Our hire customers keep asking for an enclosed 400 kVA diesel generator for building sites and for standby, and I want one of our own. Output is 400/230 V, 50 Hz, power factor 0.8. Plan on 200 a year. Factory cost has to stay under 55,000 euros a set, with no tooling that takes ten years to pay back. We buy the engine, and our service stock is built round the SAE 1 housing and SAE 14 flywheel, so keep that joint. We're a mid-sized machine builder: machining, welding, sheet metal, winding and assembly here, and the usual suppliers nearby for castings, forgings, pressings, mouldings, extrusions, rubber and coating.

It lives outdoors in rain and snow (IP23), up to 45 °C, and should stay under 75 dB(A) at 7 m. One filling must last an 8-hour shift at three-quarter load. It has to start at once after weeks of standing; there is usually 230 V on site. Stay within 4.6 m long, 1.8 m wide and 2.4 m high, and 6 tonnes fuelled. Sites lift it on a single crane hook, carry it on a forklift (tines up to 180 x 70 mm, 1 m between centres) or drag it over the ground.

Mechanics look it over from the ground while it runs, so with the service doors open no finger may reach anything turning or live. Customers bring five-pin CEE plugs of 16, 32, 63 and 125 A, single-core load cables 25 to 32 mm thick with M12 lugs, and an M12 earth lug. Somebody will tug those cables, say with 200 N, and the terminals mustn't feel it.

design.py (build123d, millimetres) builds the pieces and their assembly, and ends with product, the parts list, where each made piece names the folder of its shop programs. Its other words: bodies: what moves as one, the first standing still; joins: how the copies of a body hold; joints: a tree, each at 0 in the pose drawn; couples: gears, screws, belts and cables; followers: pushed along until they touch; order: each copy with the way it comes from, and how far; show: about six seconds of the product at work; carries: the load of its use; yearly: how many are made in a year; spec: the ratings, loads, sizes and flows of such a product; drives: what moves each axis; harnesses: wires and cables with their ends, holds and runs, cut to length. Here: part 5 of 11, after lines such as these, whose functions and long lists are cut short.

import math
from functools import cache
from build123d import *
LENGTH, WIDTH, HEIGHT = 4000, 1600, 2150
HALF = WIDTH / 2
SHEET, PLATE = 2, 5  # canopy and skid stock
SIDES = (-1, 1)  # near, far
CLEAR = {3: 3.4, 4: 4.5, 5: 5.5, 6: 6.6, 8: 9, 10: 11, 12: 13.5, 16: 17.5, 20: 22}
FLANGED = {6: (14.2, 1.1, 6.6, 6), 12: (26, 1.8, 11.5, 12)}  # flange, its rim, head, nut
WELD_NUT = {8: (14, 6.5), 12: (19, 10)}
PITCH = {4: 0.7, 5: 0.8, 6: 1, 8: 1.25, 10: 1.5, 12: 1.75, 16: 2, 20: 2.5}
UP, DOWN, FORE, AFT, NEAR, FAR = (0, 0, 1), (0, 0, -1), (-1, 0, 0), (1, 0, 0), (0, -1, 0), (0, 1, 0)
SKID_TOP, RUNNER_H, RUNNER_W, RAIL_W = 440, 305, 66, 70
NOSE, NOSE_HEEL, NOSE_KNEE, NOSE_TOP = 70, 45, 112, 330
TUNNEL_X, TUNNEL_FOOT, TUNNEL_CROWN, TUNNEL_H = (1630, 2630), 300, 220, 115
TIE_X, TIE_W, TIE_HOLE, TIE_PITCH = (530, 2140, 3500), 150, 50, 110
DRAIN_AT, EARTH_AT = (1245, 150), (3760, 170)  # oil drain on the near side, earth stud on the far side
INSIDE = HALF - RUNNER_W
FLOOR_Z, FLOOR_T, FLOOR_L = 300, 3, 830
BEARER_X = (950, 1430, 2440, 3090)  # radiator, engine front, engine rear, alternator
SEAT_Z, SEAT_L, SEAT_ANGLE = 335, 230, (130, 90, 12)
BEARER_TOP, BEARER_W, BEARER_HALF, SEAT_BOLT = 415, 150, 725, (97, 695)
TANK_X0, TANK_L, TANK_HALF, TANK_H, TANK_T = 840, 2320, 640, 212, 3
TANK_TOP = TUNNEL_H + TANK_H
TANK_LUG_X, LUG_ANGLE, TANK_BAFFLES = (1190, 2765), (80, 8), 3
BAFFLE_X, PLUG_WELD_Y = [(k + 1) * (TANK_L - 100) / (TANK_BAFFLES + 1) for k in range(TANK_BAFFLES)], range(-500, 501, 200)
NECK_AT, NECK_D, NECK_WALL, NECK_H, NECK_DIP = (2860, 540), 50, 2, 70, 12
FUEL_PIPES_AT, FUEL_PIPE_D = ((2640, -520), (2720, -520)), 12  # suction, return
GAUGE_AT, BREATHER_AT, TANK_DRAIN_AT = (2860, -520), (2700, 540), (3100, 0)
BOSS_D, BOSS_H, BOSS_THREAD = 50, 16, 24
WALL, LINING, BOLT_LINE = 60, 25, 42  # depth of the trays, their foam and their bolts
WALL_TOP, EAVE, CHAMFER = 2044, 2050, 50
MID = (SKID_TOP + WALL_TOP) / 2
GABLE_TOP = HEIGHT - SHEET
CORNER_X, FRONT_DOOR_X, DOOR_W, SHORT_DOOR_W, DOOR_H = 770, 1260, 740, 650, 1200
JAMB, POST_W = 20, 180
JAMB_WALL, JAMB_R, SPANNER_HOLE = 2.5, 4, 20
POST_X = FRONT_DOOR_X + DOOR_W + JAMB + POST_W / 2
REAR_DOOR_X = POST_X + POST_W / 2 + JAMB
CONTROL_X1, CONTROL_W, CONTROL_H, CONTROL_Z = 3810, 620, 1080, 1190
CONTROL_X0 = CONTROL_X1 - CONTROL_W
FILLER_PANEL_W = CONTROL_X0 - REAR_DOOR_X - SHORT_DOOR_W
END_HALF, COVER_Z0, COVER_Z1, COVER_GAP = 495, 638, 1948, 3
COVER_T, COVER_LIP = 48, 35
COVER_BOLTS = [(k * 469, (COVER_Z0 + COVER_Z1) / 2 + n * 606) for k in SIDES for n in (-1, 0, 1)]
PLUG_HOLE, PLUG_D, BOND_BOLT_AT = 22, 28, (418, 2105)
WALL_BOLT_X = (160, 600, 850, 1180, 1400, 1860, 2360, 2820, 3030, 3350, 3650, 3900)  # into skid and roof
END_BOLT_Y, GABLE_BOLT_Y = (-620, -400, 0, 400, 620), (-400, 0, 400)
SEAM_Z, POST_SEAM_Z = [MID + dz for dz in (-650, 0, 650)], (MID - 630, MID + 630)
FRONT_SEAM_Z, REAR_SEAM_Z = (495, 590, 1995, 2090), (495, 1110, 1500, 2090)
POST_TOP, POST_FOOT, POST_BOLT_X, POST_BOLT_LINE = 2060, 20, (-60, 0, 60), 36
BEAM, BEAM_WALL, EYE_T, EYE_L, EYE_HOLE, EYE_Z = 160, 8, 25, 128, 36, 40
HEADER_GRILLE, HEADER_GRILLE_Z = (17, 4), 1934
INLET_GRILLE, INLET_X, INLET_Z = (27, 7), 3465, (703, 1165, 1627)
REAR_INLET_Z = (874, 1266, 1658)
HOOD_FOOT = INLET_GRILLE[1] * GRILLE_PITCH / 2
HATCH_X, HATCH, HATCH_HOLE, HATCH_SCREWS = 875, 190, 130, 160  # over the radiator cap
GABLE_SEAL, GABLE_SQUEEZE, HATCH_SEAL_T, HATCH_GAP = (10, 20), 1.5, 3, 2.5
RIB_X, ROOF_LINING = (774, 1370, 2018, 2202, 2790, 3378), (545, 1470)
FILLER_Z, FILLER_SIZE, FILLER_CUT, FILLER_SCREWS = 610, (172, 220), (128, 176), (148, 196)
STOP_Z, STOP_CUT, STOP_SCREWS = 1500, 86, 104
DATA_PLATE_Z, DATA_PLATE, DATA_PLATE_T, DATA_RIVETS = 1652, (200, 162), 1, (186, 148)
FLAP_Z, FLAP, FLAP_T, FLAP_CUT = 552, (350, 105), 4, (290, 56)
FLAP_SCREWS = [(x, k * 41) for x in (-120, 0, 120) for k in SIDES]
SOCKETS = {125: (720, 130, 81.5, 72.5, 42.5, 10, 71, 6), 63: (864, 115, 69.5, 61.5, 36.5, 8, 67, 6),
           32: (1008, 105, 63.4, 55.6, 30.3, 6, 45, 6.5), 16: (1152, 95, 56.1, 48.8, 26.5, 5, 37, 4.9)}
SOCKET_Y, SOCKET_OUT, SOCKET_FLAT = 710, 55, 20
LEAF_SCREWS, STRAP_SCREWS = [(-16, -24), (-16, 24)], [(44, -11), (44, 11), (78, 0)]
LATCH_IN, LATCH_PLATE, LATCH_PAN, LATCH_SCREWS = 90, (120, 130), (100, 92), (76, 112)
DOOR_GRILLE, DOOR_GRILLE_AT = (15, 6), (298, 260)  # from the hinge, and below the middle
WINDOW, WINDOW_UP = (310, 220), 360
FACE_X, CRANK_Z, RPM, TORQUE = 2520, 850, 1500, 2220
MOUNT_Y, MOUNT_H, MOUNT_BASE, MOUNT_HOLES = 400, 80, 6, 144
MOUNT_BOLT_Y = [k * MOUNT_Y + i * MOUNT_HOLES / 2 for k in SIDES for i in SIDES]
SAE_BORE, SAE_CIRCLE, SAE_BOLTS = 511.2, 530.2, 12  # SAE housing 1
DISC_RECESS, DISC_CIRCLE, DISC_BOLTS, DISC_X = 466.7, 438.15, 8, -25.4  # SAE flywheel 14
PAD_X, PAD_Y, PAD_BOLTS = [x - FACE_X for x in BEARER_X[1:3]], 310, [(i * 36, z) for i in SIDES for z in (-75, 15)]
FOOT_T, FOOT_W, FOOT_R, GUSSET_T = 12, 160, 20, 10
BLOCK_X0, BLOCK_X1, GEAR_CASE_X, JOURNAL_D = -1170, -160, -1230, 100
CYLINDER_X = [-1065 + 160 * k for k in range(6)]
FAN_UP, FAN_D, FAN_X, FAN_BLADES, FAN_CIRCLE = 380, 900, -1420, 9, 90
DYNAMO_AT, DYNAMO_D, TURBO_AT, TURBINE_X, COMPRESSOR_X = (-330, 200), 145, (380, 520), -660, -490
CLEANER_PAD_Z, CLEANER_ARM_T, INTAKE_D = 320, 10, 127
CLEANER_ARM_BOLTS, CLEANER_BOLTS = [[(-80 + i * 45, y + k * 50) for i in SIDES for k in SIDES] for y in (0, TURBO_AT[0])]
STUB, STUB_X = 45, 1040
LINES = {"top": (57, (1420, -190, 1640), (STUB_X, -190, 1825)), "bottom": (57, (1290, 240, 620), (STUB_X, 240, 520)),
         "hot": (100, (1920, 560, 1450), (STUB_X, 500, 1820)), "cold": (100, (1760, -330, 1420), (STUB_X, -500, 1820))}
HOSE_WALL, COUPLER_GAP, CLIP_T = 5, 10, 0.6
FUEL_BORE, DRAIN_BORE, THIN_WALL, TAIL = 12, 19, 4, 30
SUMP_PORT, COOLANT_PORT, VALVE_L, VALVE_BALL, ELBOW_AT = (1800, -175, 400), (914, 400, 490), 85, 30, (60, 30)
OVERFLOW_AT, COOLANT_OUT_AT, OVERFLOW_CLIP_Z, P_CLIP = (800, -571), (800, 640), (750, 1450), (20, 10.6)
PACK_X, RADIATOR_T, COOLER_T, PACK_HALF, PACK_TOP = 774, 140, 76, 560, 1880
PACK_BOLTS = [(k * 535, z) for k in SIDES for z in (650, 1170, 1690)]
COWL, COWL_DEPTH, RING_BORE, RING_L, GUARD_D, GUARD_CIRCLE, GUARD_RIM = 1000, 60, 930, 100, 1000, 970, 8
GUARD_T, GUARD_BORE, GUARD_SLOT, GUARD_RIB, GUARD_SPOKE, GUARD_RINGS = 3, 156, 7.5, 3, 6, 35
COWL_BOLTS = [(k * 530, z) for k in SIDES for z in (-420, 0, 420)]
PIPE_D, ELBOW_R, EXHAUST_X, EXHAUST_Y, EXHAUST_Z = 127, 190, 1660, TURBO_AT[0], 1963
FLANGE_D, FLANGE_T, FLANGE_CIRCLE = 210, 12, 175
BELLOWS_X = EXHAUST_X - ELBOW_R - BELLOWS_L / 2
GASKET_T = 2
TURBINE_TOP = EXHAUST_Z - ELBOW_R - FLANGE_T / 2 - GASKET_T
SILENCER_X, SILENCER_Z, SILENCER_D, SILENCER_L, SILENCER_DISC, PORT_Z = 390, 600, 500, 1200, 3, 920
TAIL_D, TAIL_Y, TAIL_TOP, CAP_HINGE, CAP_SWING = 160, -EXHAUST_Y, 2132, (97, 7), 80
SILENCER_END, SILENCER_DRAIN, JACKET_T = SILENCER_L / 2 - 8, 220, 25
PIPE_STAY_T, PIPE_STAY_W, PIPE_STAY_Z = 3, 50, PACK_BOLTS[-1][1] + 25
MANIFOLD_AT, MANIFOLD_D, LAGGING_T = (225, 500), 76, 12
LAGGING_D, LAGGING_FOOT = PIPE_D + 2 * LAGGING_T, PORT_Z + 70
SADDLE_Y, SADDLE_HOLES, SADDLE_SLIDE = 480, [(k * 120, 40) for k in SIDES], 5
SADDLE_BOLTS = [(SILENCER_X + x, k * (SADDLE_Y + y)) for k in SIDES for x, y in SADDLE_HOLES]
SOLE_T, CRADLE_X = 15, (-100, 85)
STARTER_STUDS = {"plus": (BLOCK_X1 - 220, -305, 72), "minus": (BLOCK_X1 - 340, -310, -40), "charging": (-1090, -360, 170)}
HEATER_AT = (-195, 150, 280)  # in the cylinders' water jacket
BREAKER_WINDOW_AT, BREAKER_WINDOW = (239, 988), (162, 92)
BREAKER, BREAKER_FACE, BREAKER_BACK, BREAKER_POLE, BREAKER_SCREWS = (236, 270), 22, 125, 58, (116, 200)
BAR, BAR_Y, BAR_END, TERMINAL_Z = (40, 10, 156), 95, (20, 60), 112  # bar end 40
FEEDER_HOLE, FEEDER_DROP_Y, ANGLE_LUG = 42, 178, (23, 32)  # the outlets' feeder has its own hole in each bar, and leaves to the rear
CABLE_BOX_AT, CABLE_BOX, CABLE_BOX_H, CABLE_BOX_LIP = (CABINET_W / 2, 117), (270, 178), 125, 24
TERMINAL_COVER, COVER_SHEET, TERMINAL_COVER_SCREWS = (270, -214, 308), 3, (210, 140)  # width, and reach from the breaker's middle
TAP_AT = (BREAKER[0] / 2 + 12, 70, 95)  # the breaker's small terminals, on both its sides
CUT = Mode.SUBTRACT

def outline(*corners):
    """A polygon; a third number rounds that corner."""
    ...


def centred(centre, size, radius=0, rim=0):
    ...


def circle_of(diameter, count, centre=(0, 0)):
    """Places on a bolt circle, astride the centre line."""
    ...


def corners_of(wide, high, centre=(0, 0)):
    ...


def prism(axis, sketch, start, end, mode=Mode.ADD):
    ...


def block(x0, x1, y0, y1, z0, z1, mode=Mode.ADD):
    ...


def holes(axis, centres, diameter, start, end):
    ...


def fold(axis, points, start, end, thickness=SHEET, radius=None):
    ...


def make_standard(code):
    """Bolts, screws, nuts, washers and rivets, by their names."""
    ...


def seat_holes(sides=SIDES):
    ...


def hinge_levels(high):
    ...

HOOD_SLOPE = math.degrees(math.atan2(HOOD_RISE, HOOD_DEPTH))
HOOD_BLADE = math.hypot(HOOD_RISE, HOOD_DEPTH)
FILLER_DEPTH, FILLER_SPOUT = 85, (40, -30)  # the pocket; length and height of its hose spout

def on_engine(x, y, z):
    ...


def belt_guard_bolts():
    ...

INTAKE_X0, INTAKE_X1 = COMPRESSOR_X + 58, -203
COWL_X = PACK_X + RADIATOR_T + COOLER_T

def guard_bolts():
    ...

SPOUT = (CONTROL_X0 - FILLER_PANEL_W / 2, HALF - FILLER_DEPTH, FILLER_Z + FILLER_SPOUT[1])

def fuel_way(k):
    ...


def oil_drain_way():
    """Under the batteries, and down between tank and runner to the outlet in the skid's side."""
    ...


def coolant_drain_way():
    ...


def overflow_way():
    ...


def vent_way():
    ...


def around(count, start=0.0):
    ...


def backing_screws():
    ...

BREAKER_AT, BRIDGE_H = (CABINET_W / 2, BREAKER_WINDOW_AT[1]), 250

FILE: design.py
def make_terminal_bar():
    """Bar end 40, with both its holes free for the load cables' lugs"""
    wide, thick, long = BAR
    with BuildPart() as part:
        block(-wide / 2, wide / 2, -thick, 0, -20, long - 20)
        holes("Y", [(0, 0), (0, FEEDER_HOLE), *[(0, long - 20 - z) for z in BAR_END]], CLEAR[12], -thick, 0)
    return part.part


def make_terminal_cover():
    """Keeps fingers off the breaker's lugs and bars while the door is open"""
    wide, low, high = TERMINAL_COVER
    half, deep, back, bridge, tap = wide / 2, CABLE_BOX[1], BREAKER_BACK - BREAKER_FACE - 3, BRIDGE_H / 2 + 5, TAP_AT[2]
    with BuildPart() as part:
        fold("Z", [(-half, deep), (-half, -COVER_SHEET), (half, -COVER_SHEET), (half, deep)], low, high, COVER_SHEET)
        prism("X", outline((deep, -bridge), (back, -bridge, 5), (back, tap - 23), (18, tap - 23, 5), (18, tap + 23, 5), (back, tap + 23),
                           (back, bridge, 5), (back + 28, bridge), (back + 28, high), (deep, high)), -half, half, CUT)  # round the bridge and the taps
        prism("Y", centred((BREAKER_WINDOW_AT[0] - BREAKER_AT[0], 0), (BREAKER_WINDOW[0] + 32, BREAKER_WINDOW[1] + 12), 4), -COVER_SHEET, 0, CUT)
        holes("Y", corners_of(*TERMINAL_COVER_SCREWS), CLEAR[4], -COVER_SHEET, 0)
    return part.part


# ---------------------------------------------------------------- List of pieces, with the place of each copy
PIECES, PLACES, USES, JOINS = {}, {}, {}, []
STEEL, DC01, IRON = "mild steel S235", "steel DC01", "cast iron"
CREAM, BLACK, GREY, HOT = "#d9d2b4 paint", "#1b1d26 paint", "#5b6670 paint", "#8c8c8c paint"


def made(name, material, finish, places, **more):
    PIECES[name] = {"folder": name.lower().replace(" ", "_"), "material": material, "finish": finish, **more}
    PLACES[name] = places


def bought(name, what, places, **more):
    PIECES[name], PLACES[name] = {"bought": what, **more}, places


def aim(x, y, z, way):
    """The place of a fastener whose head, or a nut whose top, looks that way."""
    return Plane((x, y, z), z_dir=way).location


def thread(d, mouth, way, length, male=False, pitch=None):
    return {"male": male, "d": d, "pitch": pitch or PITCH[d], "from": list(mouth), "to": [m + w * length for m, w in zip(mouth, way)]}


def spot(place, x, y, z):
    return [round(v, 3) for v in (place * Pos(x, y, z)).position]


def heading(place, way):
    return [round(b - a, 3) for a, b in zip(spot(place, 0, 0, 0), spot(place, *way))]


def every(*names):
    return [copy for name in names for copy in USES.get(name) or [f"{name}-{k + 1}" for k in range(len(PLACES[name]))]]


def also(use, piece, places):
    """Further copies of a piece that is already listed, for another use."""
    USES[piece] = every(piece)
    USES[use] = [f"{piece}-{len(PLACES[piece]) + k + 1}" for k in range(len(places))]
    PLACES[piece] = PLACES[piece] + places


def share(name, k, parts):
    """The k-th of so many equal shares of a piece's copies."""
    count = len(every(name)) // parts
    return every(name)[k * count:(k + 1) * count]


def join(how, copies, hosts):
    """Joins the copies to the hosts, dealt out evenly and in turn."""
    JOINS.extend([copy, hosts[k * len(hosts) // len(copies)], how] for k, copy in enumerate(copies))


def put(copies, way=None, travel=60):
    step = {"put": [copies] if isinstance(copies, str) else list(copies)}
    return {**step, "from": list(way), "travel": travel} if way else step


def place_of(copy):
    name, _, number = copy.rpartition("-")
    return PLACES[name][int(number) - 1]


def fit(copies, way=UP, travel=50, then=None):
    """Steps that bring each copy in along a way of its own frame; `then` gives, for a place, the further moves out to open space."""
    steps = {}
    for copy in copies:
        place = place_of(copy)
        steps.setdefault((copy.rpartition("-")[0], tuple(heading(place, way)), *(then(place.position) if then else ())), []).append(copy)
    return [{"put": some, "path": [[travel * w for w in first], *map(list, moves)]} if moves else put(some, first, travel)
            for (_, first, *moves), some in steps.items()]


def fasten(copies, then=None):
    """Steps for bolts, screws and nuts, each of which comes along its axis by little more than its length."""
    steps = []
    for name in dict.fromkeys(c.rpartition("-")[0] for c in copies):
        length = PIECES[name]["bought"].split()[1].partition("x")[2]
        steps += fit([c for c in copies if c.rpartition("-")[0] == name], UP, int(length or 22) + 2, then)
    return steps


def away(value, middle, distance):
    return math.copysign(distance, value - middle)


def group(name, *steps):
    return {"group": name, "steps": list(steps)}


def copies_of(name, shape=None):
    shape = make_standard(PIECES[name]["bought"]) if shape is None else shape
    return [place * shape for place in PLACES[name]]


# Skid
ABOUT = Rot(0, 0, 180)
ENDS = [Pos(0, 0, 0), Pos(LENGTH, 0, 0) * ABOUT]


def wall(side, x, z=0):
    """A frame on a long side: x to the right as seen from outside, y inward."""
    return Pos(x, side * HALF, z) * Rot(0, 0, 90 + 90 * side)


made("Near runner", STEEL, BLACK, [Pos(0, -HALF, 0)])
made("Far runner", STEEL, BLACK, [Pos(0, HALF, 0)])
made("Runner nose", STEEL, BLACK, [Pos(0, k * (HALF - RUNNER_W / 2), 0) * end for k in SIDES for end in ENDS])
made("Nose block", STEEL, BLACK, [Pos(0, 0, NOSE_TOP) * nose for nose in PLACES["Runner nose"]])
made("Tie box", STEEL, BLACK, [wall(k, x, RUNNER_H / 2) for k in SIDES for x in TIE_X])
made("Fork tunnel", STEEL, BLACK, [Pos(x, 0, 0) for x in TUNNEL_X])
made("Near rail", STEEL, BLACK, [Pos(0, -HALF, 0)])
made("Far rail", STEEL, BLACK, [Pos(0, HALF, 0)])
made("Lift gusset", "structural steel S355", BLACK, [wall(k, POST_X) * Pos(x, 0, 0) for k in SIDES for x in POST_BOLT_X])
made("End plate", STEEL, BLACK, ENDS)
made("Seat", STEEL, BLACK, [wall(k, x, SEAT_Z - SEAT_ANGLE[2]) * Pos(0, PLATE, 0) for k in SIDES for x in BEARER_X + TANK_LUG_X])
made("Front floor", STEEL, BLACK, [Pos(0, 0, FLOOR_Z)])
made("Rear floor", STEEL, BLACK, [Pos(0, 0, FLOOR_Z) * ENDS[1]])
made("Bearer", STEEL, BLACK, [Pos(x, 0, SEAT_Z) for x in BEARER_X])
bought("Bearer bolt", "ISO4017 M12x20", [Pos(x + u, y, SEAT_Z + PLATE) for x in BEARER_X for u, y in seat_holes()])
made("Boss", STEEL, BLACK, [aim(DRAIN_AT[0], -INSIDE - PLATE, DRAIN_AT[1], NEAR), aim(*TANK_DRAIN_AT, TUNNEL_H, DOWN),
                            *[Pos(*at, TANK_TOP) for at in (GAUGE_AT, BREATHER_AT, *FUEL_PIPES_AT)],
                             aim(DRAIN_AT[0], -INSIDE, DRAIN_AT[1], FAR)])
BOSS_MALE = [thread(BOSS_THREAD, (0, 0, 0), DOWN, 12, True, 2)]
bought("Drain plug", "hexagon plug M24x2 with sealing ring", [boss * Pos(0, 0, BOSS_H) for boss in PLACES["Boss"][:2]], finish="zinc steel", grams=95,
       threads=BOSS_MALE)
bought("Drain elbow", "swivel elbow M24x2 with hose tail 19", [Pos(DRAIN_AT[0], BOSS_H - INSIDE, DRAIN_AT[1]) * Rot(-90, 0, 0)], material=STEEL,
       finish="zinc steel", threads=BOSS_MALE)
RUNNERS, RAILS = every("Near runner", "Far runner"), every("Near rail", "Far rail")
join("weld", every("Runner nose"), RUNNERS)
join("weld", every("Nose block"), every("Runner nose"))
join("weld", every("Tie box"), RUNNERS)
join("weld", RAILS, RUNNERS)
join("weld", every("Seat"), RAILS)
join("weld", every("Lift gusset"), RAILS)
join("weld", every("End plate") * 2, RAILS)
join("weld", every("Fork tunnel", "Front floor", "Rear floor", "End plate") * 2, RUNNERS)
join("weld", ["Boss-1", "Boss-7"], RUNNERS[:1])

made("Tank tub", STEEL, BLACK, [Pos(TANK_X0, 0, TUNNEL_H)])
made("Tank end", STEEL, BLACK, [Pos(TANK_X0 + x, 0, TUNNEL_H) for x in (6, TANK_L - 6 - TANK_T)])
made("Tank baffle", STEEL, "steel", [Pos(TANK_X0 + x, 0, TUNNEL_H) for x in BAFFLE_X])
made("Tank lid", STEEL, BLACK, [Pos(TANK_X0, 0, TANK_TOP)])
made("Tank lug", STEEL, BLACK, [Pos(x, k * TANK_HALF, SEAT_Z + LUG_ANGLE[1]) * Rot(0, 0, 90 - 90 * k) * Rot(0, 180, 0) for k in SIDES
                                for x in TANK_LUG_X])
made("Tank neck", STEEL, BLACK, [Pos(*NECK_AT, TANK_TOP)])
bought("Fuel pipe", "tank stand pipe 12 with hose tail, M24x2", [Pos(*at, TANK_TOP + BOSS_H) for at in FUEL_PIPES_AT], material=STEEL,
       finish="zinc steel", threads=BOSS_MALE)

bought("Fuel gauge", "fuel level sender with dial, 24 V, M24x2, 210 long", [Pos(*GAUGE_AT, TANK_TOP + BOSS_H)], finish="black plastic", grams=300,
       threads=BOSS_MALE)
bought("Tank breather", "tank breather on a riser, M24x2", [Pos(*BREATHER_AT, TANK_TOP + BOSS_H)], finish="zinc steel", grams=500, threads=BOSS_MALE)
bought("Tank bolt", "ISO4017 M12x25", [Pos(x + u, y, SEAT_Z + LUG_ANGLE[1]) for x in TANK_LUG_X for u, y in seat_holes()])
join("weld", every("Tank end", "Tank baffle", "Tank lid", "Tank lug") + ["Boss-2"], ["Tank tub-1"])
join("weld", every("Tank end", "Tank baffle", "Tank neck") + every("Boss")[2:6], ["Tank lid-1"])


# Canopy
FRONT_WALL, REAR_WALL = Rot(0, 0, -90), Pos(LENGTH, 0, 0) * Rot(0, 0, 90)
FLIP = Rot(180, 0, 0)
CORNERS = [Pos(0, -HALF, 0), Pos(0, HALF, 0), Pos(LENGTH, -HALF, 0) * ABOUT, Pos(LENGTH, HALF, 0) * ABOUT]
BAYS = [wall(-1, FRONT_DOOR_X), wall(1, FRONT_DOOR_X + DOOR_W), wall(-1, REAR_DOOR_X), wall(1, REAR_DOOR_X + SHORT_DOOR_W)]
FILLER_WALL, CONTROL_WALL = wall(1, CONTROL_X0 - FILLER_PANEL_W / 2), wall(1, CONTROL_X1)
# Each door: its joint, its frame, width, height, leaf, and the panel that it hangs on
DOORS = [("near front door", wall(-1, FRONT_DOOR_X, MID), DOOR_W, DOOR_H, "Plain door-1", "Side panel-1"),
         ("far front door", wall(1, FRONT_DOOR_X, MID) * Rot(0, 180, 0), DOOR_W, DOOR_H, "Grille door-1", "Side panel-2"),
         ("near rear door", wall(-1, REAR_DOOR_X + DOOR_W, MID) * Rot(0, 180, 0), DOOR_W, DOOR_H, "Grille door-2", "Near rear corner-1"),
         ("far rear door", wall(1, REAR_DOOR_X + SHORT_DOOR_W, MID), SHORT_DOOR_W, DOOR_H, "Short door-1", "Filler panel-1"),
         ("control door", wall(1, CONTROL_X1, CONTROL_Z), CONTROL_W, CONTROL_H, "Control door-1", "Far rear corner-1")]
DOORWAYS = [frame for _, frame, *_ in DOORS]
FOAM, RUBBER = "#2b2b2d plastic", "black rubber"


def bolted(name, code, heads, grip, nut="ISO4032"):
    """Bolts or screws at those places, each with a nut under the grip. A name may be given again for further places."""
    d = code.split()[1].partition("x")[0]
    nuts = PLACES.get(f"{name} nut", []) + [head * Pos(0, 0, -grip) * FLIP for head in heads]
    if code.startswith("ISO4017"):
        bought(f"{name} bolt", code, PLACES.get(f"{name} bolt", []) + heads)
    else:
        bought(f"{name} screw", code, PLACES.get(f"{name} screw", []) + heads, finish="stainless steel")
    bought(f"{name} nut", f"{nut} {d}", nuts)
    if nut == "DIN929":
        PIECES[f"{name} nut"].update(bought=f"DIN929 {d} weld nut", material=STEEL, finish="steel",
                                     threads=[thread(int(d[1:]), (0, 0, 0), UP, WELD_NUT[int(d[1:])][1])])


def bolted_like(use, stock, heads, grip):
    """Further copies of the bolts or screws of another joint, and of their nuts."""
    kind = "bolt" if f"{stock} bolt" in PIECES else "screw"
    also(f"{use} {kind}", f"{stock} {kind}", heads)
    also(f"{use} nut", f"{stock} nut", [head * Pos(0, 0, -grip) * FLIP for head in heads])


for name, place in zip(("Near front corner", "Far front corner", "Near rear corner", "Far rear corner"), CORNERS):
    made(name, DC01, CREAM, [place])
made("Side panel", DC01, CREAM, [wall(-1, CORNER_X), Pos(CORNER_X, HALF, 2 * MID) * FLIP])
made("Sill", DC01, CREAM, BAYS[:3])
made("Short sill", DC01, CREAM, BAYS[3:])
made("Header", DC01, CREAM, BAYS[:3])
made("Short header", DC01, CREAM, BAYS[3:])
made("Header baffle", DC01, CREAM, [bay * Pos(wide / 2, 0, HEADER_GRILLE_Z) for bay, (_, _, wide, *_) in zip(BAYS, DOORS)])
made("Jamb", STEEL, CREAM, [wall(k, POST_X + i * (POST_W + JAMB) / 2, MID) * Rot(0, 90 + 90 * i * k, 0) * Pos(0, 0, -MID) for i in SIDES
                            for k in SIDES])
made("Rebate", DC01, CREAM, DOORWAYS[:3])
made("Short rebate", DC01, CREAM, DOORWAYS[3:4])
made("Control rebate", DC01, CREAM, DOORWAYS[4:])
made("Filler panel", DC01, CREAM, [wall(1, CONTROL_X0)])
made("Control sill", DC01, CREAM, [CONTROL_WALL])
made("Control header", DC01, CREAM, [CONTROL_WALL])
made("End sill", DC01, CREAM, [FRONT_WALL])
made("End header", DC01, CREAM, [FRONT_WALL])
made("End cover", DC01, CREAM, [FRONT_WALL])
made("Cover rail", DC01, CREAM, [FRONT_WALL * Pos(0, 0, (COVER_Z0 + COVER_Z1) / 2) * Rot(0, turn, 0) * Pos(-END_HALF, 0, 0) for turn in (180, 0)])
made("Rear panel", DC01, CREAM, [REAR_WALL])
INLETS = [wall(-1, INLET_X, z) for z in INLET_Z] + [REAR_WALL * Pos(0, 0, z) for z in REAR_INLET_Z]
made("Inlet hood", DC01, CREAM, [inlet * Pos(0, SHEET, -HOOD_FOOT) * Rot(HOOD_SLOPE, 0, 0) for inlet in INLETS])
made("Post", STEEL, CREAM, [wall(k, POST_X) for k in SIDES])
made("Post foot", STEEL, CREAM, [wall(k, POST_X, SKID_TOP) for k in SIDES])
made("Lifting beam", "structural steel S355", CREAM, [Pos(POST_X, 0, POST_TOP - BEAM / 2)])
made("Lifting eye", "structural steel S355", CREAM, [Pos(POST_X, 0, POST_TOP)])
made("Gutter", DC01, CREAM, [Pos(POST_X, 0, POST_TOP)])
ROOF_PANELS = ("Outlet roof", "Front roof", "Middle roof", "Rear roof")
for name in ROOF_PANELS:
    made(name, DC01, CREAM, [Pos()])
made("Roof rib", DC01, CREAM, [Pos(x, 0, 0) * (ABOUT if x < POST_X else Rot()) for x in RIB_X])
bought("Roof grating", "forge-welded steel grating, bars 30 x 2 at 34, cut to size and banded", [Pos(0, 0, GABLE_TOP)], material=STEEL, finish=CREAM)
made("Gable seal", "rubber EPDM", RUBBER, [end * wall(k, SHEET + GABLE_SEAL[0] / 2 - GABLE_SQUEEZE) for end in ENDS for k in SIDES])
made("Hatch seal", "rubber EPDM", RUBBER, [Pos(HATCH_X, 0, HEIGHT + HATCH_GAP / 2)])
made("Roof hatch", DC01, CREAM, [Pos(HATCH_X, 0, HEIGHT + HATCH_GAP)])
made("Hatch ring", STEEL, CREAM, [Pos(HATCH_X, 0, GABLE_TOP)])
for name in ("Front eave strip", "Rear eave strip"):
    made(name, STEEL, CREAM, [Pos(0, k * (HALF - BOLT_LINE), EAVE + SHEET) for k in SIDES])
EAVES = [Pos(0, -HALF, (WALL_TOP + EAVE) / 2), Pos(0, HALF, (WALL_TOP + EAVE) / 2) * FLIP]
made("Front eave seal", "rubber EPDM", RUBBER, EAVES)
made("Rear eave seal", "rubber EPDM", RUBBER, EAVES)
made("Bulkhead", DC01, BLACK, [Pos(CORNER_X + SHEET, 0, 0)])
for name, length in (("Long edge seal", 935), ("Short edge seal", 175)):
    bought(name, f"edge trim with sponge head, {length} long", [Pos(CORNER_X + SHEET, 0, EAVE)], material="foam", finish=RUBBER)
    join("glue", every(name), ["Bulkhead-1"])

made("Corner lining", "foam", FOAM, [wall(k, CORNER_X / 2 + 30, MID) * Pos(0, SHEET, 0) for k in SIDES])
made("Side lining", "foam", FOAM, [wall(k, (CORNER_X + FRONT_DOOR_X) / 2, MID) * Pos(0, SHEET, 0) for k in SIDES])
made("End lining", "foam", FOAM,
     [end * Pos(k * (HALF + END_HALF) / 2, SHEET, MID) for end, k in ((FRONT_WALL, 1), (FRONT_WALL, -1), (REAR_WALL, -1))])
made("Cover lining", "foam", FOAM, [FRONT_WALL * Pos(0, SHEET, (COVER_Z0 + COVER_Z1) / 2)])
made("Hood lining", "foam", FOAM, [hood * Pos(0, HOOD_BLADE - 135, -LINING) * Rot(90, 0, 0) for hood in PLACES["Inlet hood"]])  # on the dry side
CEILING = [Pos(x + ROOF_LINING[0] / 2 + (6 if x < POST_X else 28), 0, GABLE_TOP) * Rot(-90, 0, 0) for x in RIB_X[:2] + RIB_X[3:]]
made("Hatch lining", "foam", FOAM, CEILING[:1])
made("Roof lining", "foam", FOAM, CEILING[1:])

BOLT_Y = HALF - BOLT_LINE
bolted("Base", "ISO4017 M8x16", [Pos(x, k * BOLT_Y, SKID_TOP + SHEET) for k in SIDES for x in WALL_BOLT_X]
       + [end * Pos(BOLT_LINE, y, SKID_TOP + SHEET) for end in ENDS for y in END_BOLT_Y], SHEET + PLATE)
bought("Post bolt", "ISO4017 M12x50", [foot * Pos(x, POST_BOLT_LINE, POST_FOOT) for foot in PLACES["Post foot"] for x in POST_BOLT_X])
bolted("Seam", "ISO4017 M8x20", [aim(POST_X + i * (POST_W / 2 + JAMB_WALL), k * BOLT_Y, z, (i, 0, 0)) for i in SIDES for k in SIDES
                                 for z in POST_SEAM_Z], JAMB_WALL + PLATE)
bolted("Seam", "ISO4017 M8x20", [aim(CORNER_X - SHEET, k * BOLT_Y, z, FORE) for k in SIDES for z in SEAM_Z], 3 * SHEET)
bolted_like("End", "Base", [end * aim(BOLT_LINE, k * (END_HALF + SHEET), z, (0, k, 0)) for end, levels in zip(ENDS, (FRONT_SEAM_Z, REAR_SEAM_Z))
                            for k in SIDES for z in levels], 2 * SHEET)
bought("Eave bolt", "ISO4017 M8x20", [aim(x, k * BOLT_Y, WALL_TOP - SHEET, DOWN) for x in WALL_BOLT_X for k in SIDES])
bolted("Gable", "ISO7380 M8x16", [end * Pos(BOLT_LINE, y, HEIGHT) for end in ENDS for y in GABLE_BOLT_Y], 2 * SHEET)
also("Hatch screw", "Gable screw", [Pos(x, y, HEIGHT + HATCH_GAP + SHEET) for x, y in corners_of(HATCH_SCREWS, HATCH_SCREWS, (HATCH_X, 0))])
bolted("Cover", "ISO4017 M8x16", [FRONT_WALL * aim(-x, COVER_T - SHEET, z, NEAR) for x, z in COVER_BOLTS], 2 * SHEET, "DIN929")
bolted("Bonding", "ISO4017 M10x25", [FRONT_WALL * aim(BOND_BOLT_AT[0], 0, BOND_BOLT_AT[1], NEAR)], SHEET)
bought("Cover plug", "blanking plug 22", [FRONT_WALL * aim(x, 0, z, NEAR) for x, z in COVER_BOLTS], material="rubber EPDM", finish=RUBBER, grams=3)

made("Data plate", "aluminium 5052-H32", "aluminium", [FILLER_WALL * Pos(0, 0, DATA_PLATE_Z)])
bought("Plate rivet", "RIVET 3x3", [FILLER_WALL * aim(x, -DATA_PLATE_T, z, NEAR) for x, z in corners_of(*DATA_RIVETS, (0, DATA_PLATE_Z))])
made("Cable flap", "rubber EPDM", RUBBER, [CONTROL_WALL * Pos(CONTROL_W / 2, 0, FLAP_Z)])
FILLER = "recessed fuel filler with locking cap, spout 50"
bought("Filler pocket", FILLER, [FILLER_WALL * Pos(0, 0, FILLER_Z)], material="PA6", finish="black plastic", grams=420)
bought("Filler cap", FILLER, [FILLER_WALL * Pos(0, 0, FILLER_Z + FILLER_SPOUT[1])], material="PA6", finish="black plastic", grams=140)
bolted("Fitting", "ISO7380 M5x16", [PLACES["Cable flap"][0] * aim(x, -4, z, NEAR) for x, z in FLAP_SCREWS]
       + [PLACES["Filler pocket"][0] * aim(x, -4, z, NEAR) for x, z in corners_of(*FILLER_SCREWS)], 4 + SHEET)
bought("Stop shroud", "recessed shroud for a 22 mm stop button", [FILLER_WALL * Pos(0, 0, STOP_Z)], material="PA6", finish="black plastic", grams=70)
bolted("Shroud", "ISO7380 M5x12", [FILLER_WALL * aim(x, -3, z, NEAR) for x, z in circle_of(STOP_SCREWS, 4, (0, STOP_Z))], 3 + SHEET)
for amps, (z, *_) in SOCKETS.items():
    what, place = f"CEE outlet, five-pole, 400 V {amps} A, with sprung lid", [REAR_WALL * Pos(SOCKET_Y, 0, z)]
    bought(f"Socket {amps}", what, place, material="PA6", finish="#c9c9c9 plastic", grams=100 + 8 * amps)
    bought(f"Socket cap {amps}", what, place, material="PA6", finish="#c0281e plastic", grams=40)
made("Socket backing", STEEL, CREAM, [REAR_WALL * Pos(0, SHEET, 0)])
also("Socket screw", "Fitting screw", [REAR_WALL * aim(x, -6, z, NEAR) for x, z in backing_screws()])

SILLS, HEADERS, REBATES = every("Sill", "Short sill"), every("Header", "Short header"), every("Rebate", "Short rebate")
STILES = [stile for *_, stile in DOORS[:4]]
for members in (SILLS, HEADERS, REBATES):  # each door bay is stitch welded in a fixture, then coated
    join("weld", members, STILES)
    join("weld", members, every("Jamb"))
join("weld", every("Header baffle"), HEADERS)
join("weld", every("Control sill", "Control header", "Control rebate") * 2, ["Filler panel-1", "Far rear corner-1"])
join("weld", every("Cover rail"), every("Near front corner", "Far front corner"))
join("weld", every("Cover nut"), every("Cover rail"))
join("weld", every("Inlet hood"), ["Near rear corner-1", "Rear panel-1"])
join("weld", ["Socket backing-1"], ["Far rear corner-1"])
join("weld", every("Post foot"), every("Post"))
join("weld", every("Post", "Lifting eye", "Gutter"), ["Lifting beam-1"])
RIBS = every("Roof rib")
for panel, ribs, half in zip(every(*ROOF_PANELS), (RIBS[:1], RIBS[:3], RIBS[3:5], RIBS[4:]), ("Front", "Front", "Rear", "Rear")):
    join("weld", ribs + every(f"{half} eave strip"), [panel])
join("weld", every("Outlet roof", "Hatch ring", "Middle roof"), ["Front roof-1", "Front roof-1", "Rear roof-1"])
join("weld", every("Roof grating") * 2, ["Outlet roof-1", RIBS[0]])
join("glue", every("Gable seal"), every("Outlet roof", "Rear roof"))
join("glue", every("Corner lining"), every("Near front corner", "Far front corner"))
join("glue", every("End lining"), every("Near front corner", "Far front corner", "Near rear corner"))
join("glue", every("Side lining"), every("Side panel"))
join("glue", every("Cover lining"), ["End cover-1"])
join("glue", every("Hood lining"), every("Inlet hood"))
join("glue", every("Hatch lining", "Roof lining"), ["Front roof-1"] * 2 + ["Middle roof-1"] + ["Rear roof-1"] * 2)

# Doors
made("Plain door", DC01, CREAM, DOORWAYS[:1])
made("Grille door", DC01, CREAM, DOORWAYS[1:3])
made("Short door", DC01, CREAM, DOORWAYS[3:4])
made("Control door", DC01, CREAM, DOORWAYS[4:])
for name in ("Plain door", "Grille door", "Short door", "Control door"):
    made(f"{name} lining", "foam", FOAM, PLACES[name])
    join("glue", every(f"{name} lining"), every(name))
for name, frame in (("Door seal", "Rebate"), ("Short door seal", "Short rebate"), ("Control door seal", "Control rebate")):
    bought(name, f"self-adhesive sponge profile 20 x 7, {name.lower()} ring", PLACES[frame], material="foam", finish=RUBBER, grams=300)
    join("glue", every(name), every(frame))
made("Door baffle", DC01, CREAM, [frame * Pos(DOOR_GRILLE_AT[0], 0, DOOR_GRILLE_AT[1]) for frame in PLACES["Grille door"]])
made("Door stiffener", DC01, CREAM, DOORWAYS[4:])
WINDOW_AT = [DOORWAYS[4] * Pos(CONTROL_W / 2, 0, WINDOW_UP)]
bought("Window gasket", "glazing profile ring 310 x 220", WINDOW_AT, material="rubber EPDM", finish=RUBBER, grams=100)
bought("Window pane", "toughened glass 330 x 240 x 4", WINDOW_AT, material="glass", finish="clear", grams=780)
HINGES = [frame * Pos(0, 0, z) for _, frame, _, high, *_ in DOORS for z in hinge_levels(high)]
LATCHES = [frame * Pos(wide - LATCH_IN, 0, 0) for _, frame, wide, *_ in DOORS]
HINGE, LATCH, STAINLESS = "stainless strap hinge 75", "stainless paddle slam latch with key, sliding bolt and return spring", "stainless steel 304"
bought("Hinge leaf", HINGE, HINGES, material=STAINLESS, finish="chrome", grams=120)
bought("Hinge strap", HINGE, HINGES, material=STAINLESS, finish="chrome", grams=130)
bought("Latch pan", LATCH, LATCHES, material=STAINLESS, finish="chrome", grams=420)
bought("Latch paddle", LATCH, LATCHES, material=STAINLESS, finish="chrome", grams=170)
bought("Latch bolt", LATCH, LATCHES, material=STAINLESS, finish="stainless steel", grams=80)
bolted("Strap", "ISO7380 M6x16", [hinge * aim(x, -4, z, NEAR) for hinge in HINGES for x, z in STRAP_SCREWS], 4 + SHEET)
bolted("Leaf", "ISO7380 M6x12", [hinge * aim(x, -4, z, NEAR) for hinge in HINGES for x, z in LEAF_SCREWS], 4 + SHEET, "CLINCH")
bolted("Latch", "ISO7380 M5x10", [latch * aim(x, -3, z, NEAR) for latch in LATCHES for x, z in corners_of(*LATCH_SCREWS)], 3 + SHEET, "CLINCH")
join("press", every("Leaf nut"), [stile for *_, stile in DOORS])
join("press", every("Latch nut"), [leaf for *_, leaf, _ in DOORS])
join("weld", every("Door baffle", "Door stiffener"), every("Grille door", "Control door"))
join("glue", ["Window gasket-1", "Window pane-1"], ["Control door-1", "Window gasket-1"])

BODIES, JOINTS, FOLLOWERS = {"frame": []}, [], []


def bay_steps(k):
    along, inward = (AFT, FORE)[k // 2], (FAR, NEAR)[k % 2]
    return [put(STILES[k]), put([SILLS[k], HEADERS[k]], along), put(REBATES[k], along), put(f"Jamb-{k + 1}", along),
            put(f"Header baffle-{k + 1}", inward),
            *fasten(share("Leaf nut", k, len(DOORS)))]


def hood_steps(k, inward):
    return [put(share("Inlet hood", k, 2), inward, 100), *fit(share("Hood lining", k, 2), NEAR, 30)]


def front_corner_steps(k, name, inward):
    return [group(f"cover rail {k + 1}", put(f"Cover rail-{k + 1}"), *fasten(share("Cover nut", k, 2))), put(f"{name}-1"),
            put(f"@cover rail {k + 1}", inward),
            put(f"End lining-{k + 1}", AFT, 80), put(f"Corner lining-{k + 1}", inward, 80)]


def off_wall(at, distance=45):
    """Into the room from the nearest wall."""
    return [(0, -away(at.Y, 0, distance), 0) if abs(at.Y) > INSIDE else (-away(at.X, LENGTH / 2, distance), 0, 0)]


def along_skid(at):
    """Over the rail, and out from under the inlet hoods and the cabinet."""
    onward = (2900 - round(at.X), 0, 0) if abs(at.Y) > INSIDE else (0, -500 - round(at.Y), 0)
    return off_wall(at) + [(0, 0, 30)] + ([onward] if at.X > 3000 else [])


def round_post(at):
    """Out of a post, and through the doorway beside it."""
    return off_wall(at) + [(0, 0, round(MID - at.Z)), (away(at.X, POST_X, 300), 0, 0), (0, away(at.Y, 0, 300), 0)]


def under_roof(at):
    """To the nearest doorway, or to the end cover's opening."""
    step, = off_wall(at)
    x, y = (150, 0) if at.X < CORNER_X else ((FRONT_DOOR_X if at.X < POST_X else REAR_DOOR_X) + 300, away(at.Y, 0, BOLT_Y - 45))
    moves = [step, (0, 0, round(1970 - at.Z)), (round(x - at.X - step[0]), 0, 0), (0, round(y - at.Y - step[1]), 0), (0, 0, -250)]
    return [move for move in moves if any(move)]


ROOF_STEPS = [
    put(every("Front eave seal", "Rear eave seal"), UP, 150),
    group("front roof", put("Front roof-1"), put("Outlet roof-1", FORE), put(every("Front eave strip"), AFT, 2000),
          put(share("Roof rib", 0, 2), AFT, 1300), put("Hatch ring-1", DOWN, 120), put("Roof grating-1", FORE, 800),
          put(["Hatch lining-1", "Roof lining-1"], DOWN, 120), put(share("Gable seal", 0, 2), FORE)),
    put("@front roof", UP, 200),
    group("rear roof", put("Rear roof-1"), put("Middle roof-1", FORE), put(every("Rear eave strip"), FORE, 1800),
          put(share("Roof rib", 1, 2), FORE, 1200), put(every("Roof lining")[1:], DOWN, 120), put(share("Gable seal", 1, 2), AFT)),
    put("@rear roof", UP, 200), put("Hatch seal-1", UP), put("Roof hatch-1", UP), *fasten(every("Gable screw", "Hatch screw")),
    *fasten(every("Eave bolt"), under_roof), *fit(every("Gable nut"), UP, 40, under_roof),
    group("end cover", put("End cover-1"), put("Cover lining-1", AFT)), put("@end cover", FORE), *fit(every("Cover bolt"), UP, 70),
    *fit(every("Cover plug"), UP, 15),
]


# Engine
CRANK = Pos(FACE_X, 0, CRANK_Z)
FAN_AXIS, DYNAMO_AXIS, TURBO_AXIS = CRANK * Pos(0, 0, FAN_UP), CRANK * Pos(0, *DYNAMO_AT), CRANK * Pos(0, *TURBO_AT)
ENGINE = "diesel engine, six in line, 12.5 L, turbocharged, 349 kW at 1500 rpm, SAE 1 and 14, with 24 V 7.8 kW starter motor and 24 V 70 A charging alternator"
BLOCK_THREADS = ([thread(10, (0, y, z), FORE, 28) for y, z in circle_of(SAE_CIRCLE, SAE_BOLTS)]
                 + [thread(10, (x, y, CLEANER_PAD_Z), DOWN, 24) for x, y in CLEANER_ARM_BOLTS]
                 + [thread(16, (x + u, k * PAD_Y, z), (0, -k, 0), 34) for x in PAD_X for k in SIDES for u, z in PAD_BOLTS]
                 + [thread(8, (GEAR_CASE_X, y, z), AFT, 16) for y, z in belt_guard_bolts()]
                 + [thread(BOSS_THREAD, at, way, 18, pitch=2) for at, way in ((on_engine(*SUMP_PORT), FAR), (HEATER_AT, NEAR))])
bought("Engine block", ENGINE, [CRANK], material=IRON, finish=GREY, grams=950000, threads=BLOCK_THREADS)
bought("Crankshaft", ENGINE, [CRANK], material="alloy steel 42CrMo4", finish="blackened steel", grams=215000,
       threads=[thread(12, (DISC_X, y, z), FORE, 30) for y, z in circle_of(DISC_CIRCLE, DISC_BOLTS)])
bought("Turbocharger", ENGINE, [CRANK], material=IRON, finish=HOT, grams=58000,
       threads=[thread(12, on_engine(x, y, TURBINE_TOP), DOWN, 18) for x, y in circle_of(FLANGE_CIRCLE, 4, (EXHAUST_X, EXHAUST_Y))])
bought("Starter", ENGINE, [CRANK], finish=BLACK, grams=18000, threads=[thread(12, STARTER_STUDS[pole], FORE, 25, True) for pole in ("plus", "minus")])
bought("Charging alternator", ENGINE, [CRANK], finish="aluminium", grams=7500, threads=[thread(12, STARTER_STUDS["charging"], AFT, 18, True)])
bought("Charging pulley", ENGINE, [DYNAMO_AXIS], finish="zinc steel", grams=500)
bought("Oil filter", ENGINE, [CRANK], finish="white paint", grams=4500)
bought("Fuel filters", ENGINE, [CRANK], finish="white paint", grams=5500)
bought("Engine module", ENGINE, [CRANK], finish="aluminium", grams=3000)
bought("Fan hub", ENGINE, [FAN_AXIS], material=IRON, finish=BLACK, grams=13000,
       threads=[thread(10, (FAN_X, y, z), AFT, 26) for y, z in circle_of(FAN_CIRCLE, 6)])
bought("Cooling fan", "pusher fan 900, nine blades", [FAN_AXIS], material="PA6-GF30", finish="black plastic", grams=8000)
bought("Fan bolt", "ISO4017 M10x25", [FAN_AXIS * aim(FAN_X - 6, y, z, FORE) for y, z in circle_of(FAN_CIRCLE, 6)])
bought("Fan belt", "ribbed belt 8PK", [CRANK], material="rubber EPDM", finish=RUBBER, grams=220)
bought("Charging belt", "ribbed belt 4PK", [CRANK], material="rubber EPDM", finish=RUBBER, grams=100)
for name in ("Near belt band", "Far belt band", "Near belt cover", "Far belt cover"):
    made(name, DC01, BLACK, [CRANK])
bought("Band bolt", "ISO4017 M8x16", [CRANK * aim(GEAR_CASE_X - SHEET, y, z, FORE) for y, z in belt_guard_bolts()])
join("weld", every("Near belt cover", "Far belt cover"), every("Near belt band", "Far belt band"))
made("Engine foot", STEEL, BLACK, [CRANK * Pos(x, 0, 0) * turn for x in PAD_X for turn in (ABOUT, Rot())])
made("Foot gusset", STEEL, BLACK, [foot * Pos(k * (FOOT_W / 2 - 15), 0, 0) for foot in PLACES["Engine foot"] for k in SIDES])
bought("Foot bolt", "ISO4017 M16x40", [foot * aim(x, PAD_Y + FOOT_T, z, FAR) for foot in PLACES["Engine foot"] for x, z in PAD_BOLTS])
bought("Mount", "captive anti-vibration mount 600 kg, M16", [Pos(x, k * MOUNT_Y, BEARER_TOP) for x in BEARER_X[1:] for k in SIDES],
       finish="zinc steel", grams=2400, threads=[thread(16, (0, 0, MOUNT_H), DOWN, 30)])
bought("Holding bolt", "ISO4017 M16x35", [mount * Pos(0, 0, MOUNT_H + (FOOT_T if k < 4 else SOLE_T)) for k, mount in enumerate(PLACES["Mount"])])
bolted("Mount", "ISO4017 M12x25", [Pos(x, y, BEARER_TOP + MOUNT_BASE) for x in BEARER_X for y in MOUNT_BOLT_Y], MOUNT_BASE + PLATE, "DIN929")
made("Cleaner arm", STEEL, BLACK, [CRANK * Pos(0, 0, CLEANER_PAD_Z)])
bought("Air cleaner", "dry air cleaner, 28 m3/min, outlet 127", [TURBO_AXIS], finish=BLACK, grams=11000,
       threads=[thread(10, (x, y, CLEANER_PAD_Z + CLEANER_ARM_T - TURBO_AT[1]), UP, 22) for x, y in CLEANER_ARM_BOLTS])
bought("Arm bolt", "ISO4017 M10x30", [CRANK * Pos(x, y, CLEANER_PAD_Z + CLEANER_ARM_T) for x, y in CLEANER_ARM_BOLTS])
also("Cleaner bolt", "Fan bolt", [CRANK * aim(x, y, CLEANER_PAD_Z, DOWN) for x, y in CLEANER_BOLTS])
join("weld", every("Foot gusset"), every("Engine foot"))
join("weld", every("Mount nut"), every("Bearer"))

# Cooling, air and filler hoses
PACK, COWL_AT = "cooling pack for 50 C ambient: radiator 130 kW and charge air cooler 60 kW", Pos(COWL_X, 0, CRANK_Z + FAN_UP)
GUARD_AT = COWL_AT * Pos(COWL_DEPTH + RING_L, 0, 0)
bought("Radiator", PACK, [Pos()], finish=BLACK, grams=125000, threads=[thread(8, (PACK_X, y, z), AFT, 20) for y, z in PACK_BOLTS]
       + [thread(BOSS_THREAD, COOLANT_PORT, FORE, 18, pitch=2)]
       + [thread(6, (OVERFLOW_AT[0] + P_CLIP[0], -PACK_HALF, z), FAR, 14) for z in OVERFLOW_CLIP_Z])
bought("Charge cooler", PACK, [Pos()], finish="aluminium", grams=45000,
       threads=[thread(8, (COWL_X, y, CRANK_Z + FAN_UP + z), FORE, 20) for y, z in COWL_BOLTS])
made("Fan cowl", DC01, BLACK, [COWL_AT])
made("Fan ring", DC01, BLACK, [COWL_AT * Pos(COWL_DEPTH, 0, 0)])
made("Guard rim", STEEL, BLACK, [GUARD_AT])
made("Fan guard", DC01, BLACK, [GUARD_AT * turn for turn in around(2)])
bought("Guard bolt", "ISO4017 M8x12", [GUARD_AT * aim(GUARD_T, y, z, AFT) for y, z in guard_bolts()])
bought("Pack bolt", "ISO4017 M8x16", [COWL_AT * aim(SHEET, y, z, AFT) for y, z in COWL_BOLTS]
       + [aim(PACK_X - SHEET, y, z, FORE) for y, z in PACK_BOLTS if z < PACK_BOLTS[-1][1]])
also("Stay bolt", "Eave bolt", [aim(PACK_X - SHEET - PIPE_STAY_T, y, z, FORE) for y, z in PACK_BOLTS if z == PACK_BOLTS[-1][1]])
bought("Top hose", "formed coolant hose 57, upper", [Pos()], material="rubber EPDM", finish=RUBBER)
bought("Bottom hose", "formed coolant hose 57, lower", [Pos()], material="rubber EPDM", finish=RUBBER)
bought("Hot air pipe", "charge air pipe 100 of the engine's kit, from the compressor", [Pos()], material="aluminium 6063-T6", finish="aluminium")
bought("Cold air pipe", "charge air pipe 100 of the engine's kit, to the manifold", [Pos()], material="aluminium 6063-T6", finish="aluminium")
bought("Air coupler", "silicone coupling hose 100", [Pos(x + k * COUPLER_GAP / 2, y, z) for line in ("hot", "cold")
                                                     for k, (x, y, z) in zip(SIDES, LINES[line][1:])], material="silicone", finish="#a8321f plastic")
bought("Intake hose", "air intake hose 127", [TURBO_AXIS], material="rubber EPDM", finish=RUBBER)
bought("Filler hose", "fuel filler hose 50", [Pos()], material="rubber NBR", finish=RUBBER)
CLIP = {"material": STAINLESS, "finish": "stainless steel", "flexible": True}
bought("Coolant clip", "worm-drive hose clip 60-80",
       [Pos(x - k * STUB / 2, y, z) for line in ("top", "bottom") for k, (x, y, z) in zip(SIDES, LINES[line][1:])], **CLIP)
bought("Air clip", "worm-drive hose clip 100-120", [coupler * Pos(k * 28, 0, 0) for coupler in PLACES["Air coupler"] for k in SIDES], **CLIP)
bought("Intake clip", "worm-drive hose clip 130-150", [TURBO_AXIS * Pos(x, 0, 0) for x in (INTAKE_X0 + 20, INTAKE_X1 - 20)], **CLIP)
bought("Filler clip", "worm-drive hose clip 50-70",
       [Pos(*NECK_AT, TANK_TOP + NECK_H - 20) * Rot(0, -90, 0), Pos(*SPOUT) * Pos(0, -20, 0) * Rot(0, 0, 90)], **CLIP)
join("weld", every("Fan cowl", "Guard rim"), ["Fan ring-1"])
join("clamp", every("Coolant clip"), every("Top hose", "Bottom hose"))
join("press", every("Top hose", "Bottom hose") * 2, ["Engine block-1", "Radiator-1"])
join("clamp", every("Air clip"), every("Air coupler"))
join("press", every("Air coupler"), every("Hot air pipe", "Cold air pipe"))
join("press", every("Air coupler"), ["Turbocharger-1", "Charge cooler-1", "Engine block-1", "Charge cooler-1"])
join("clamp", every("Intake clip", "Filler clip"), every("Intake hose", "Filler hose"))
join("press", every("Turbocharger", "Air cleaner", "Tank neck", "Filler pocket"), every("Intake hose", "Filler hose"))


# Fuel lines, drains and vents
def clip_on(way):
    """The place of the clip at the start of a hose's way, with its screw upward or aft."""
    along = (Vector(way[1]) - Vector(way[0])).normalized()
    return Plane(Vector(way[0]) + along * TAIL / 2, x_dir=along, z_dir=AFT if abs(along.Z) > 0.9 else UP).location


VALVE, VALVES = "ball valve DN15, M24x2 to hose tail 19, with lever and stops", [Pos(*SUMP_PORT) * Rot(90, 0, 0),
                                                                                 Plane(COOLANT_PORT, x_dir=FAR, z_dir=AFT).location]
bought("Drain valve", VALVE, VALVES, material="brass CW617N", finish="brass", threads=BOSS_MALE)
bought("Drain lever", VALVE, [valve * Pos(0, 0, VALVE_BALL) for valve in VALVES], material=STAINLESS, finish="#c0281e paint")
# Each hose: what it is, its rubber, its way, its clips, and the tails under its first and last end
THIN_HOSES = {"Suction hose": ("fuel hose 12, suction", "NBR", fuel_way(0), "Fuel clip", ["Fuel filters-1", "Fuel pipe-1"]),
              "Return hose": ("fuel hose 12, return", "NBR", fuel_way(1), "Fuel clip", ["Fuel filters-1", "Fuel pipe-2"]),
              "Overflow hose": ("coolant hose 12", "EPDM", overflow_way(), "Fuel clip", ["Radiator-1"]),
              "Oil drain hose": ("oil hose 19, drain", "NBR", oil_drain_way(), "Drain clip", ["Drain valve-1", "Drain elbow-1"]),
              "Coolant drain hose": ("coolant hose 19", "EPDM", coolant_drain_way(), "Drain clip", ["Drain valve-2"]),
              "Vent hose": ("oil hose 19, crankcase vent", "NBR", vent_way(), "Drain clip", ["Engine block-1", "Air cleaner-1"])}
bought("Fuel clip", "worm-drive hose clip 16-25", [], **CLIP)
bought("Drain clip", "worm-drive hose clip 20-32", [], **CLIP)
for name, (what, rubber, way, clip, tails) in THIN_HOSES.items():
    bought(name, what, [Pos()], material=f"rubber {rubber}", finish=RUBBER)
    PLACES[clip] += [clip_on(way), clip_on(way[::-1])][:len(tails)]
    join("press", tails, every(name))
    join("clamp", every(clip)[-len(tails):], every(name))
bought("P clip", "rubber-lined P-clip 20, M6",
       [Plane((OVERFLOW_AT[0] + P_CLIP[0], -PACK_HALF, z), x_dir=UP, z_dir=NEAR).location for z in OVERFLOW_CLIP_Z], **CLIP)
bought("Clip screw", "ISO7380 M6x12", [clip * Pos(0, 0, CLIP_T) for clip in PLACES["P clip"]])
join("clamp", every("P clip"), ["Overflow hose-1"])
for k, name in enumerate(("oil drain", "coolant drain")):
    BODIES[name] = [f"Drain lever-{k + 1}"]
    JOINTS += [{"name": name, "type": "hinge", "on": "frame", "moves": name, "at": spot(VALVES[k], 0, 22, VALVE_BALL),
                "axis": heading(VALVES[k], NEAR),
                "range": [0, 90], "holds_by": [f"Drain valve-{k + 1}", f"Drain lever-{k + 1}"]}]

# Exhaust
SILENCER, ELBOW_Z, PORT = Pos(SILENCER_X, 0, SILENCER_Z), EXHAUST_Z - ELBOW_R, Pos(SILENCER_X, EXHAUST_Y, PORT_Z)
RISER = Pos(EXHAUST_X, EXHAUST_Y, TURBINE_TOP + GASKET_T)
made("Silencer shell", STEEL, HOT, [SILENCER])
made("Silencer end", STEEL, HOT, [SILENCER * Pos(0, k * SILENCER_END, 0) for k in SIDES])
made("Silencer baffle", STEEL, HOT, [SILENCER * Pos(0, k * SILENCER_L / 6, 0) * Rot(0, 45 + 45 * k, 0) for k in SIDES])
made("Silencer port", STEEL, HOT, [SILENCER * Pos(0, EXHAUST_Y, 0)])
CONDENSATE = [SILENCER * aim(0, k * (SILENCER_END + SILENCER_DISC / 2), -SILENCER_DRAIN, (0, k, 0)) for k in SIDES]

also("Silencer boss", "Boss", CONDENSATE)
also("Silencer plug", "Drain plug", [boss * Pos(0, 0, BOSS_H) for boss in CONDENSATE])
made("Saddle", STEEL, HOT, [Pos(SILENCER_X, 0, FLOOR_Z) * turn * Pos(0, SADDLE_Y, 0) for turn in (ABOUT, Rot())])
made("Exhaust flange", STEEL, HOT, [PORT * Pos(0, 0, -FLANGE_T - GASKET_T), PORT, RISER])
bought("Exhaust gasket", "steel-cored graphite gasket 127 for a four-bolt flange, 650 C", [joint * Pos(0, 0, -GASKET_T) for joint in (PORT, RISER)],
       material="graphite", finish="blackened steel", grams=70)
made("Exhaust run", STEEL, HOT, [aim(SILENCER_X + ELBOW_R, EXHAUST_Y, EXHAUST_Z, AFT)])
made("Down pipe", STEEL, HOT, [PORT * Pos(0, 0, FLANGE_T / 2)])
made("Tail pipe", STEEL, HOT, [SILENCER * Pos(0, TAIL_Y, 0)])
for name in ("Down pipe stay", "Tail pipe stay"):
    made(name, "structural steel S355", HOT, [Pos()])
bought("Exhaust elbow", "welding bend 127 x 2, 90 degrees, R 190",
       [Pos(EXHAUST_X - ELBOW_R, EXHAUST_Y, ELBOW_Z), Pos(SILENCER_X + ELBOW_R, EXHAUST_Y, ELBOW_Z) * ABOUT], material=STEEL, finish=HOT)
bought("Bellows", "two-ply exhaust bellows 127 x 600 with weld ends, 23 folds", [Pos(BELLOWS_X, EXHAUST_Y, EXHAUST_Z)], material=STAINLESS,
       finish="stainless steel", grams=3600)
bought("Lagging", "glass-fibre exhaust wrap with foil, 650 C", [Pos()], material="fabric", finish="aluminium", grams=2500)
bought("Heat jacket", "quilted glass-fibre jacket for manifold and turbine, 700 C", [CRANK], material="fabric", finish="aluminium", grams=2700)
bought("Silencer jacket", "quilted glass-fibre jacket with foil for silencer and tail pipe, 700 C", [Pos()], material="fabric", finish="aluminium",
       grams=9500)
bought("Jacket strap", "worm-drive hose clip 90-110", [CRANK * Pos(sum(CYLINDER_X[k:k + 2]) / 2, *MANIFOLD_AT) for k in (0, 4)], **CLIP)
bought("Silencer strap", "worm-drive band clip 540-560", [SILENCER * Pos(0, k * SILENCER_L / 5, 0) * Rot(0, 0, 90) for k in SIDES], **CLIP)
bought("Lagging clip", "worm-drive hose clip 140-160", [Pos(SILENCER_X, EXHAUST_Y, LAGGING_FOOT + 30) * Rot(0, -90, 0),
                                                        Pos(EXHAUST_X - ELBOW_R - 30, EXHAUST_Y, EXHAUST_Z) * Rot(90, 0, 0)], **CLIP)
RAIN_CAP, TAIL_END = "counterweighted exhaust rain cap 160 with clip", [Pos(SILENCER_X, TAIL_Y, TAIL_TOP)]
bought("Rain cap collar", RAIN_CAP, TAIL_END, material=STEEL, finish="zinc steel")
bought("Rain cap flap", RAIN_CAP, TAIL_END, material=STEEL, finish="zinc steel")
bolted("Flange", "ISO4017 M12x40", [PORT * Pos(x, y, FLANGE_T) for x, y in circle_of(FLANGE_CIRCLE, 4)], 2 * FLANGE_T + GASKET_T)
bought("Bellows bolt", "ISO4017 M12x30", [RISER * Pos(x, y, FLANGE_T) for x, y in circle_of(FLANGE_CIRCLE, 4)])
also("Saddle bolt", "Tank bolt", [Pos(x, y, FLOOR_Z + PLATE) for x, y in SADDLE_BOLTS])
bought("Saddle nut", "DIN6923 M12 serrated flange lock nut", [aim(x, y, FLOOR_Z - FLOOR_T, DOWN) for x, y in SADDLE_BOLTS], material=STEEL,
       finish="zinc steel", threads=[thread(12, (0, 0, 0), UP, FLANGED[12][3])])
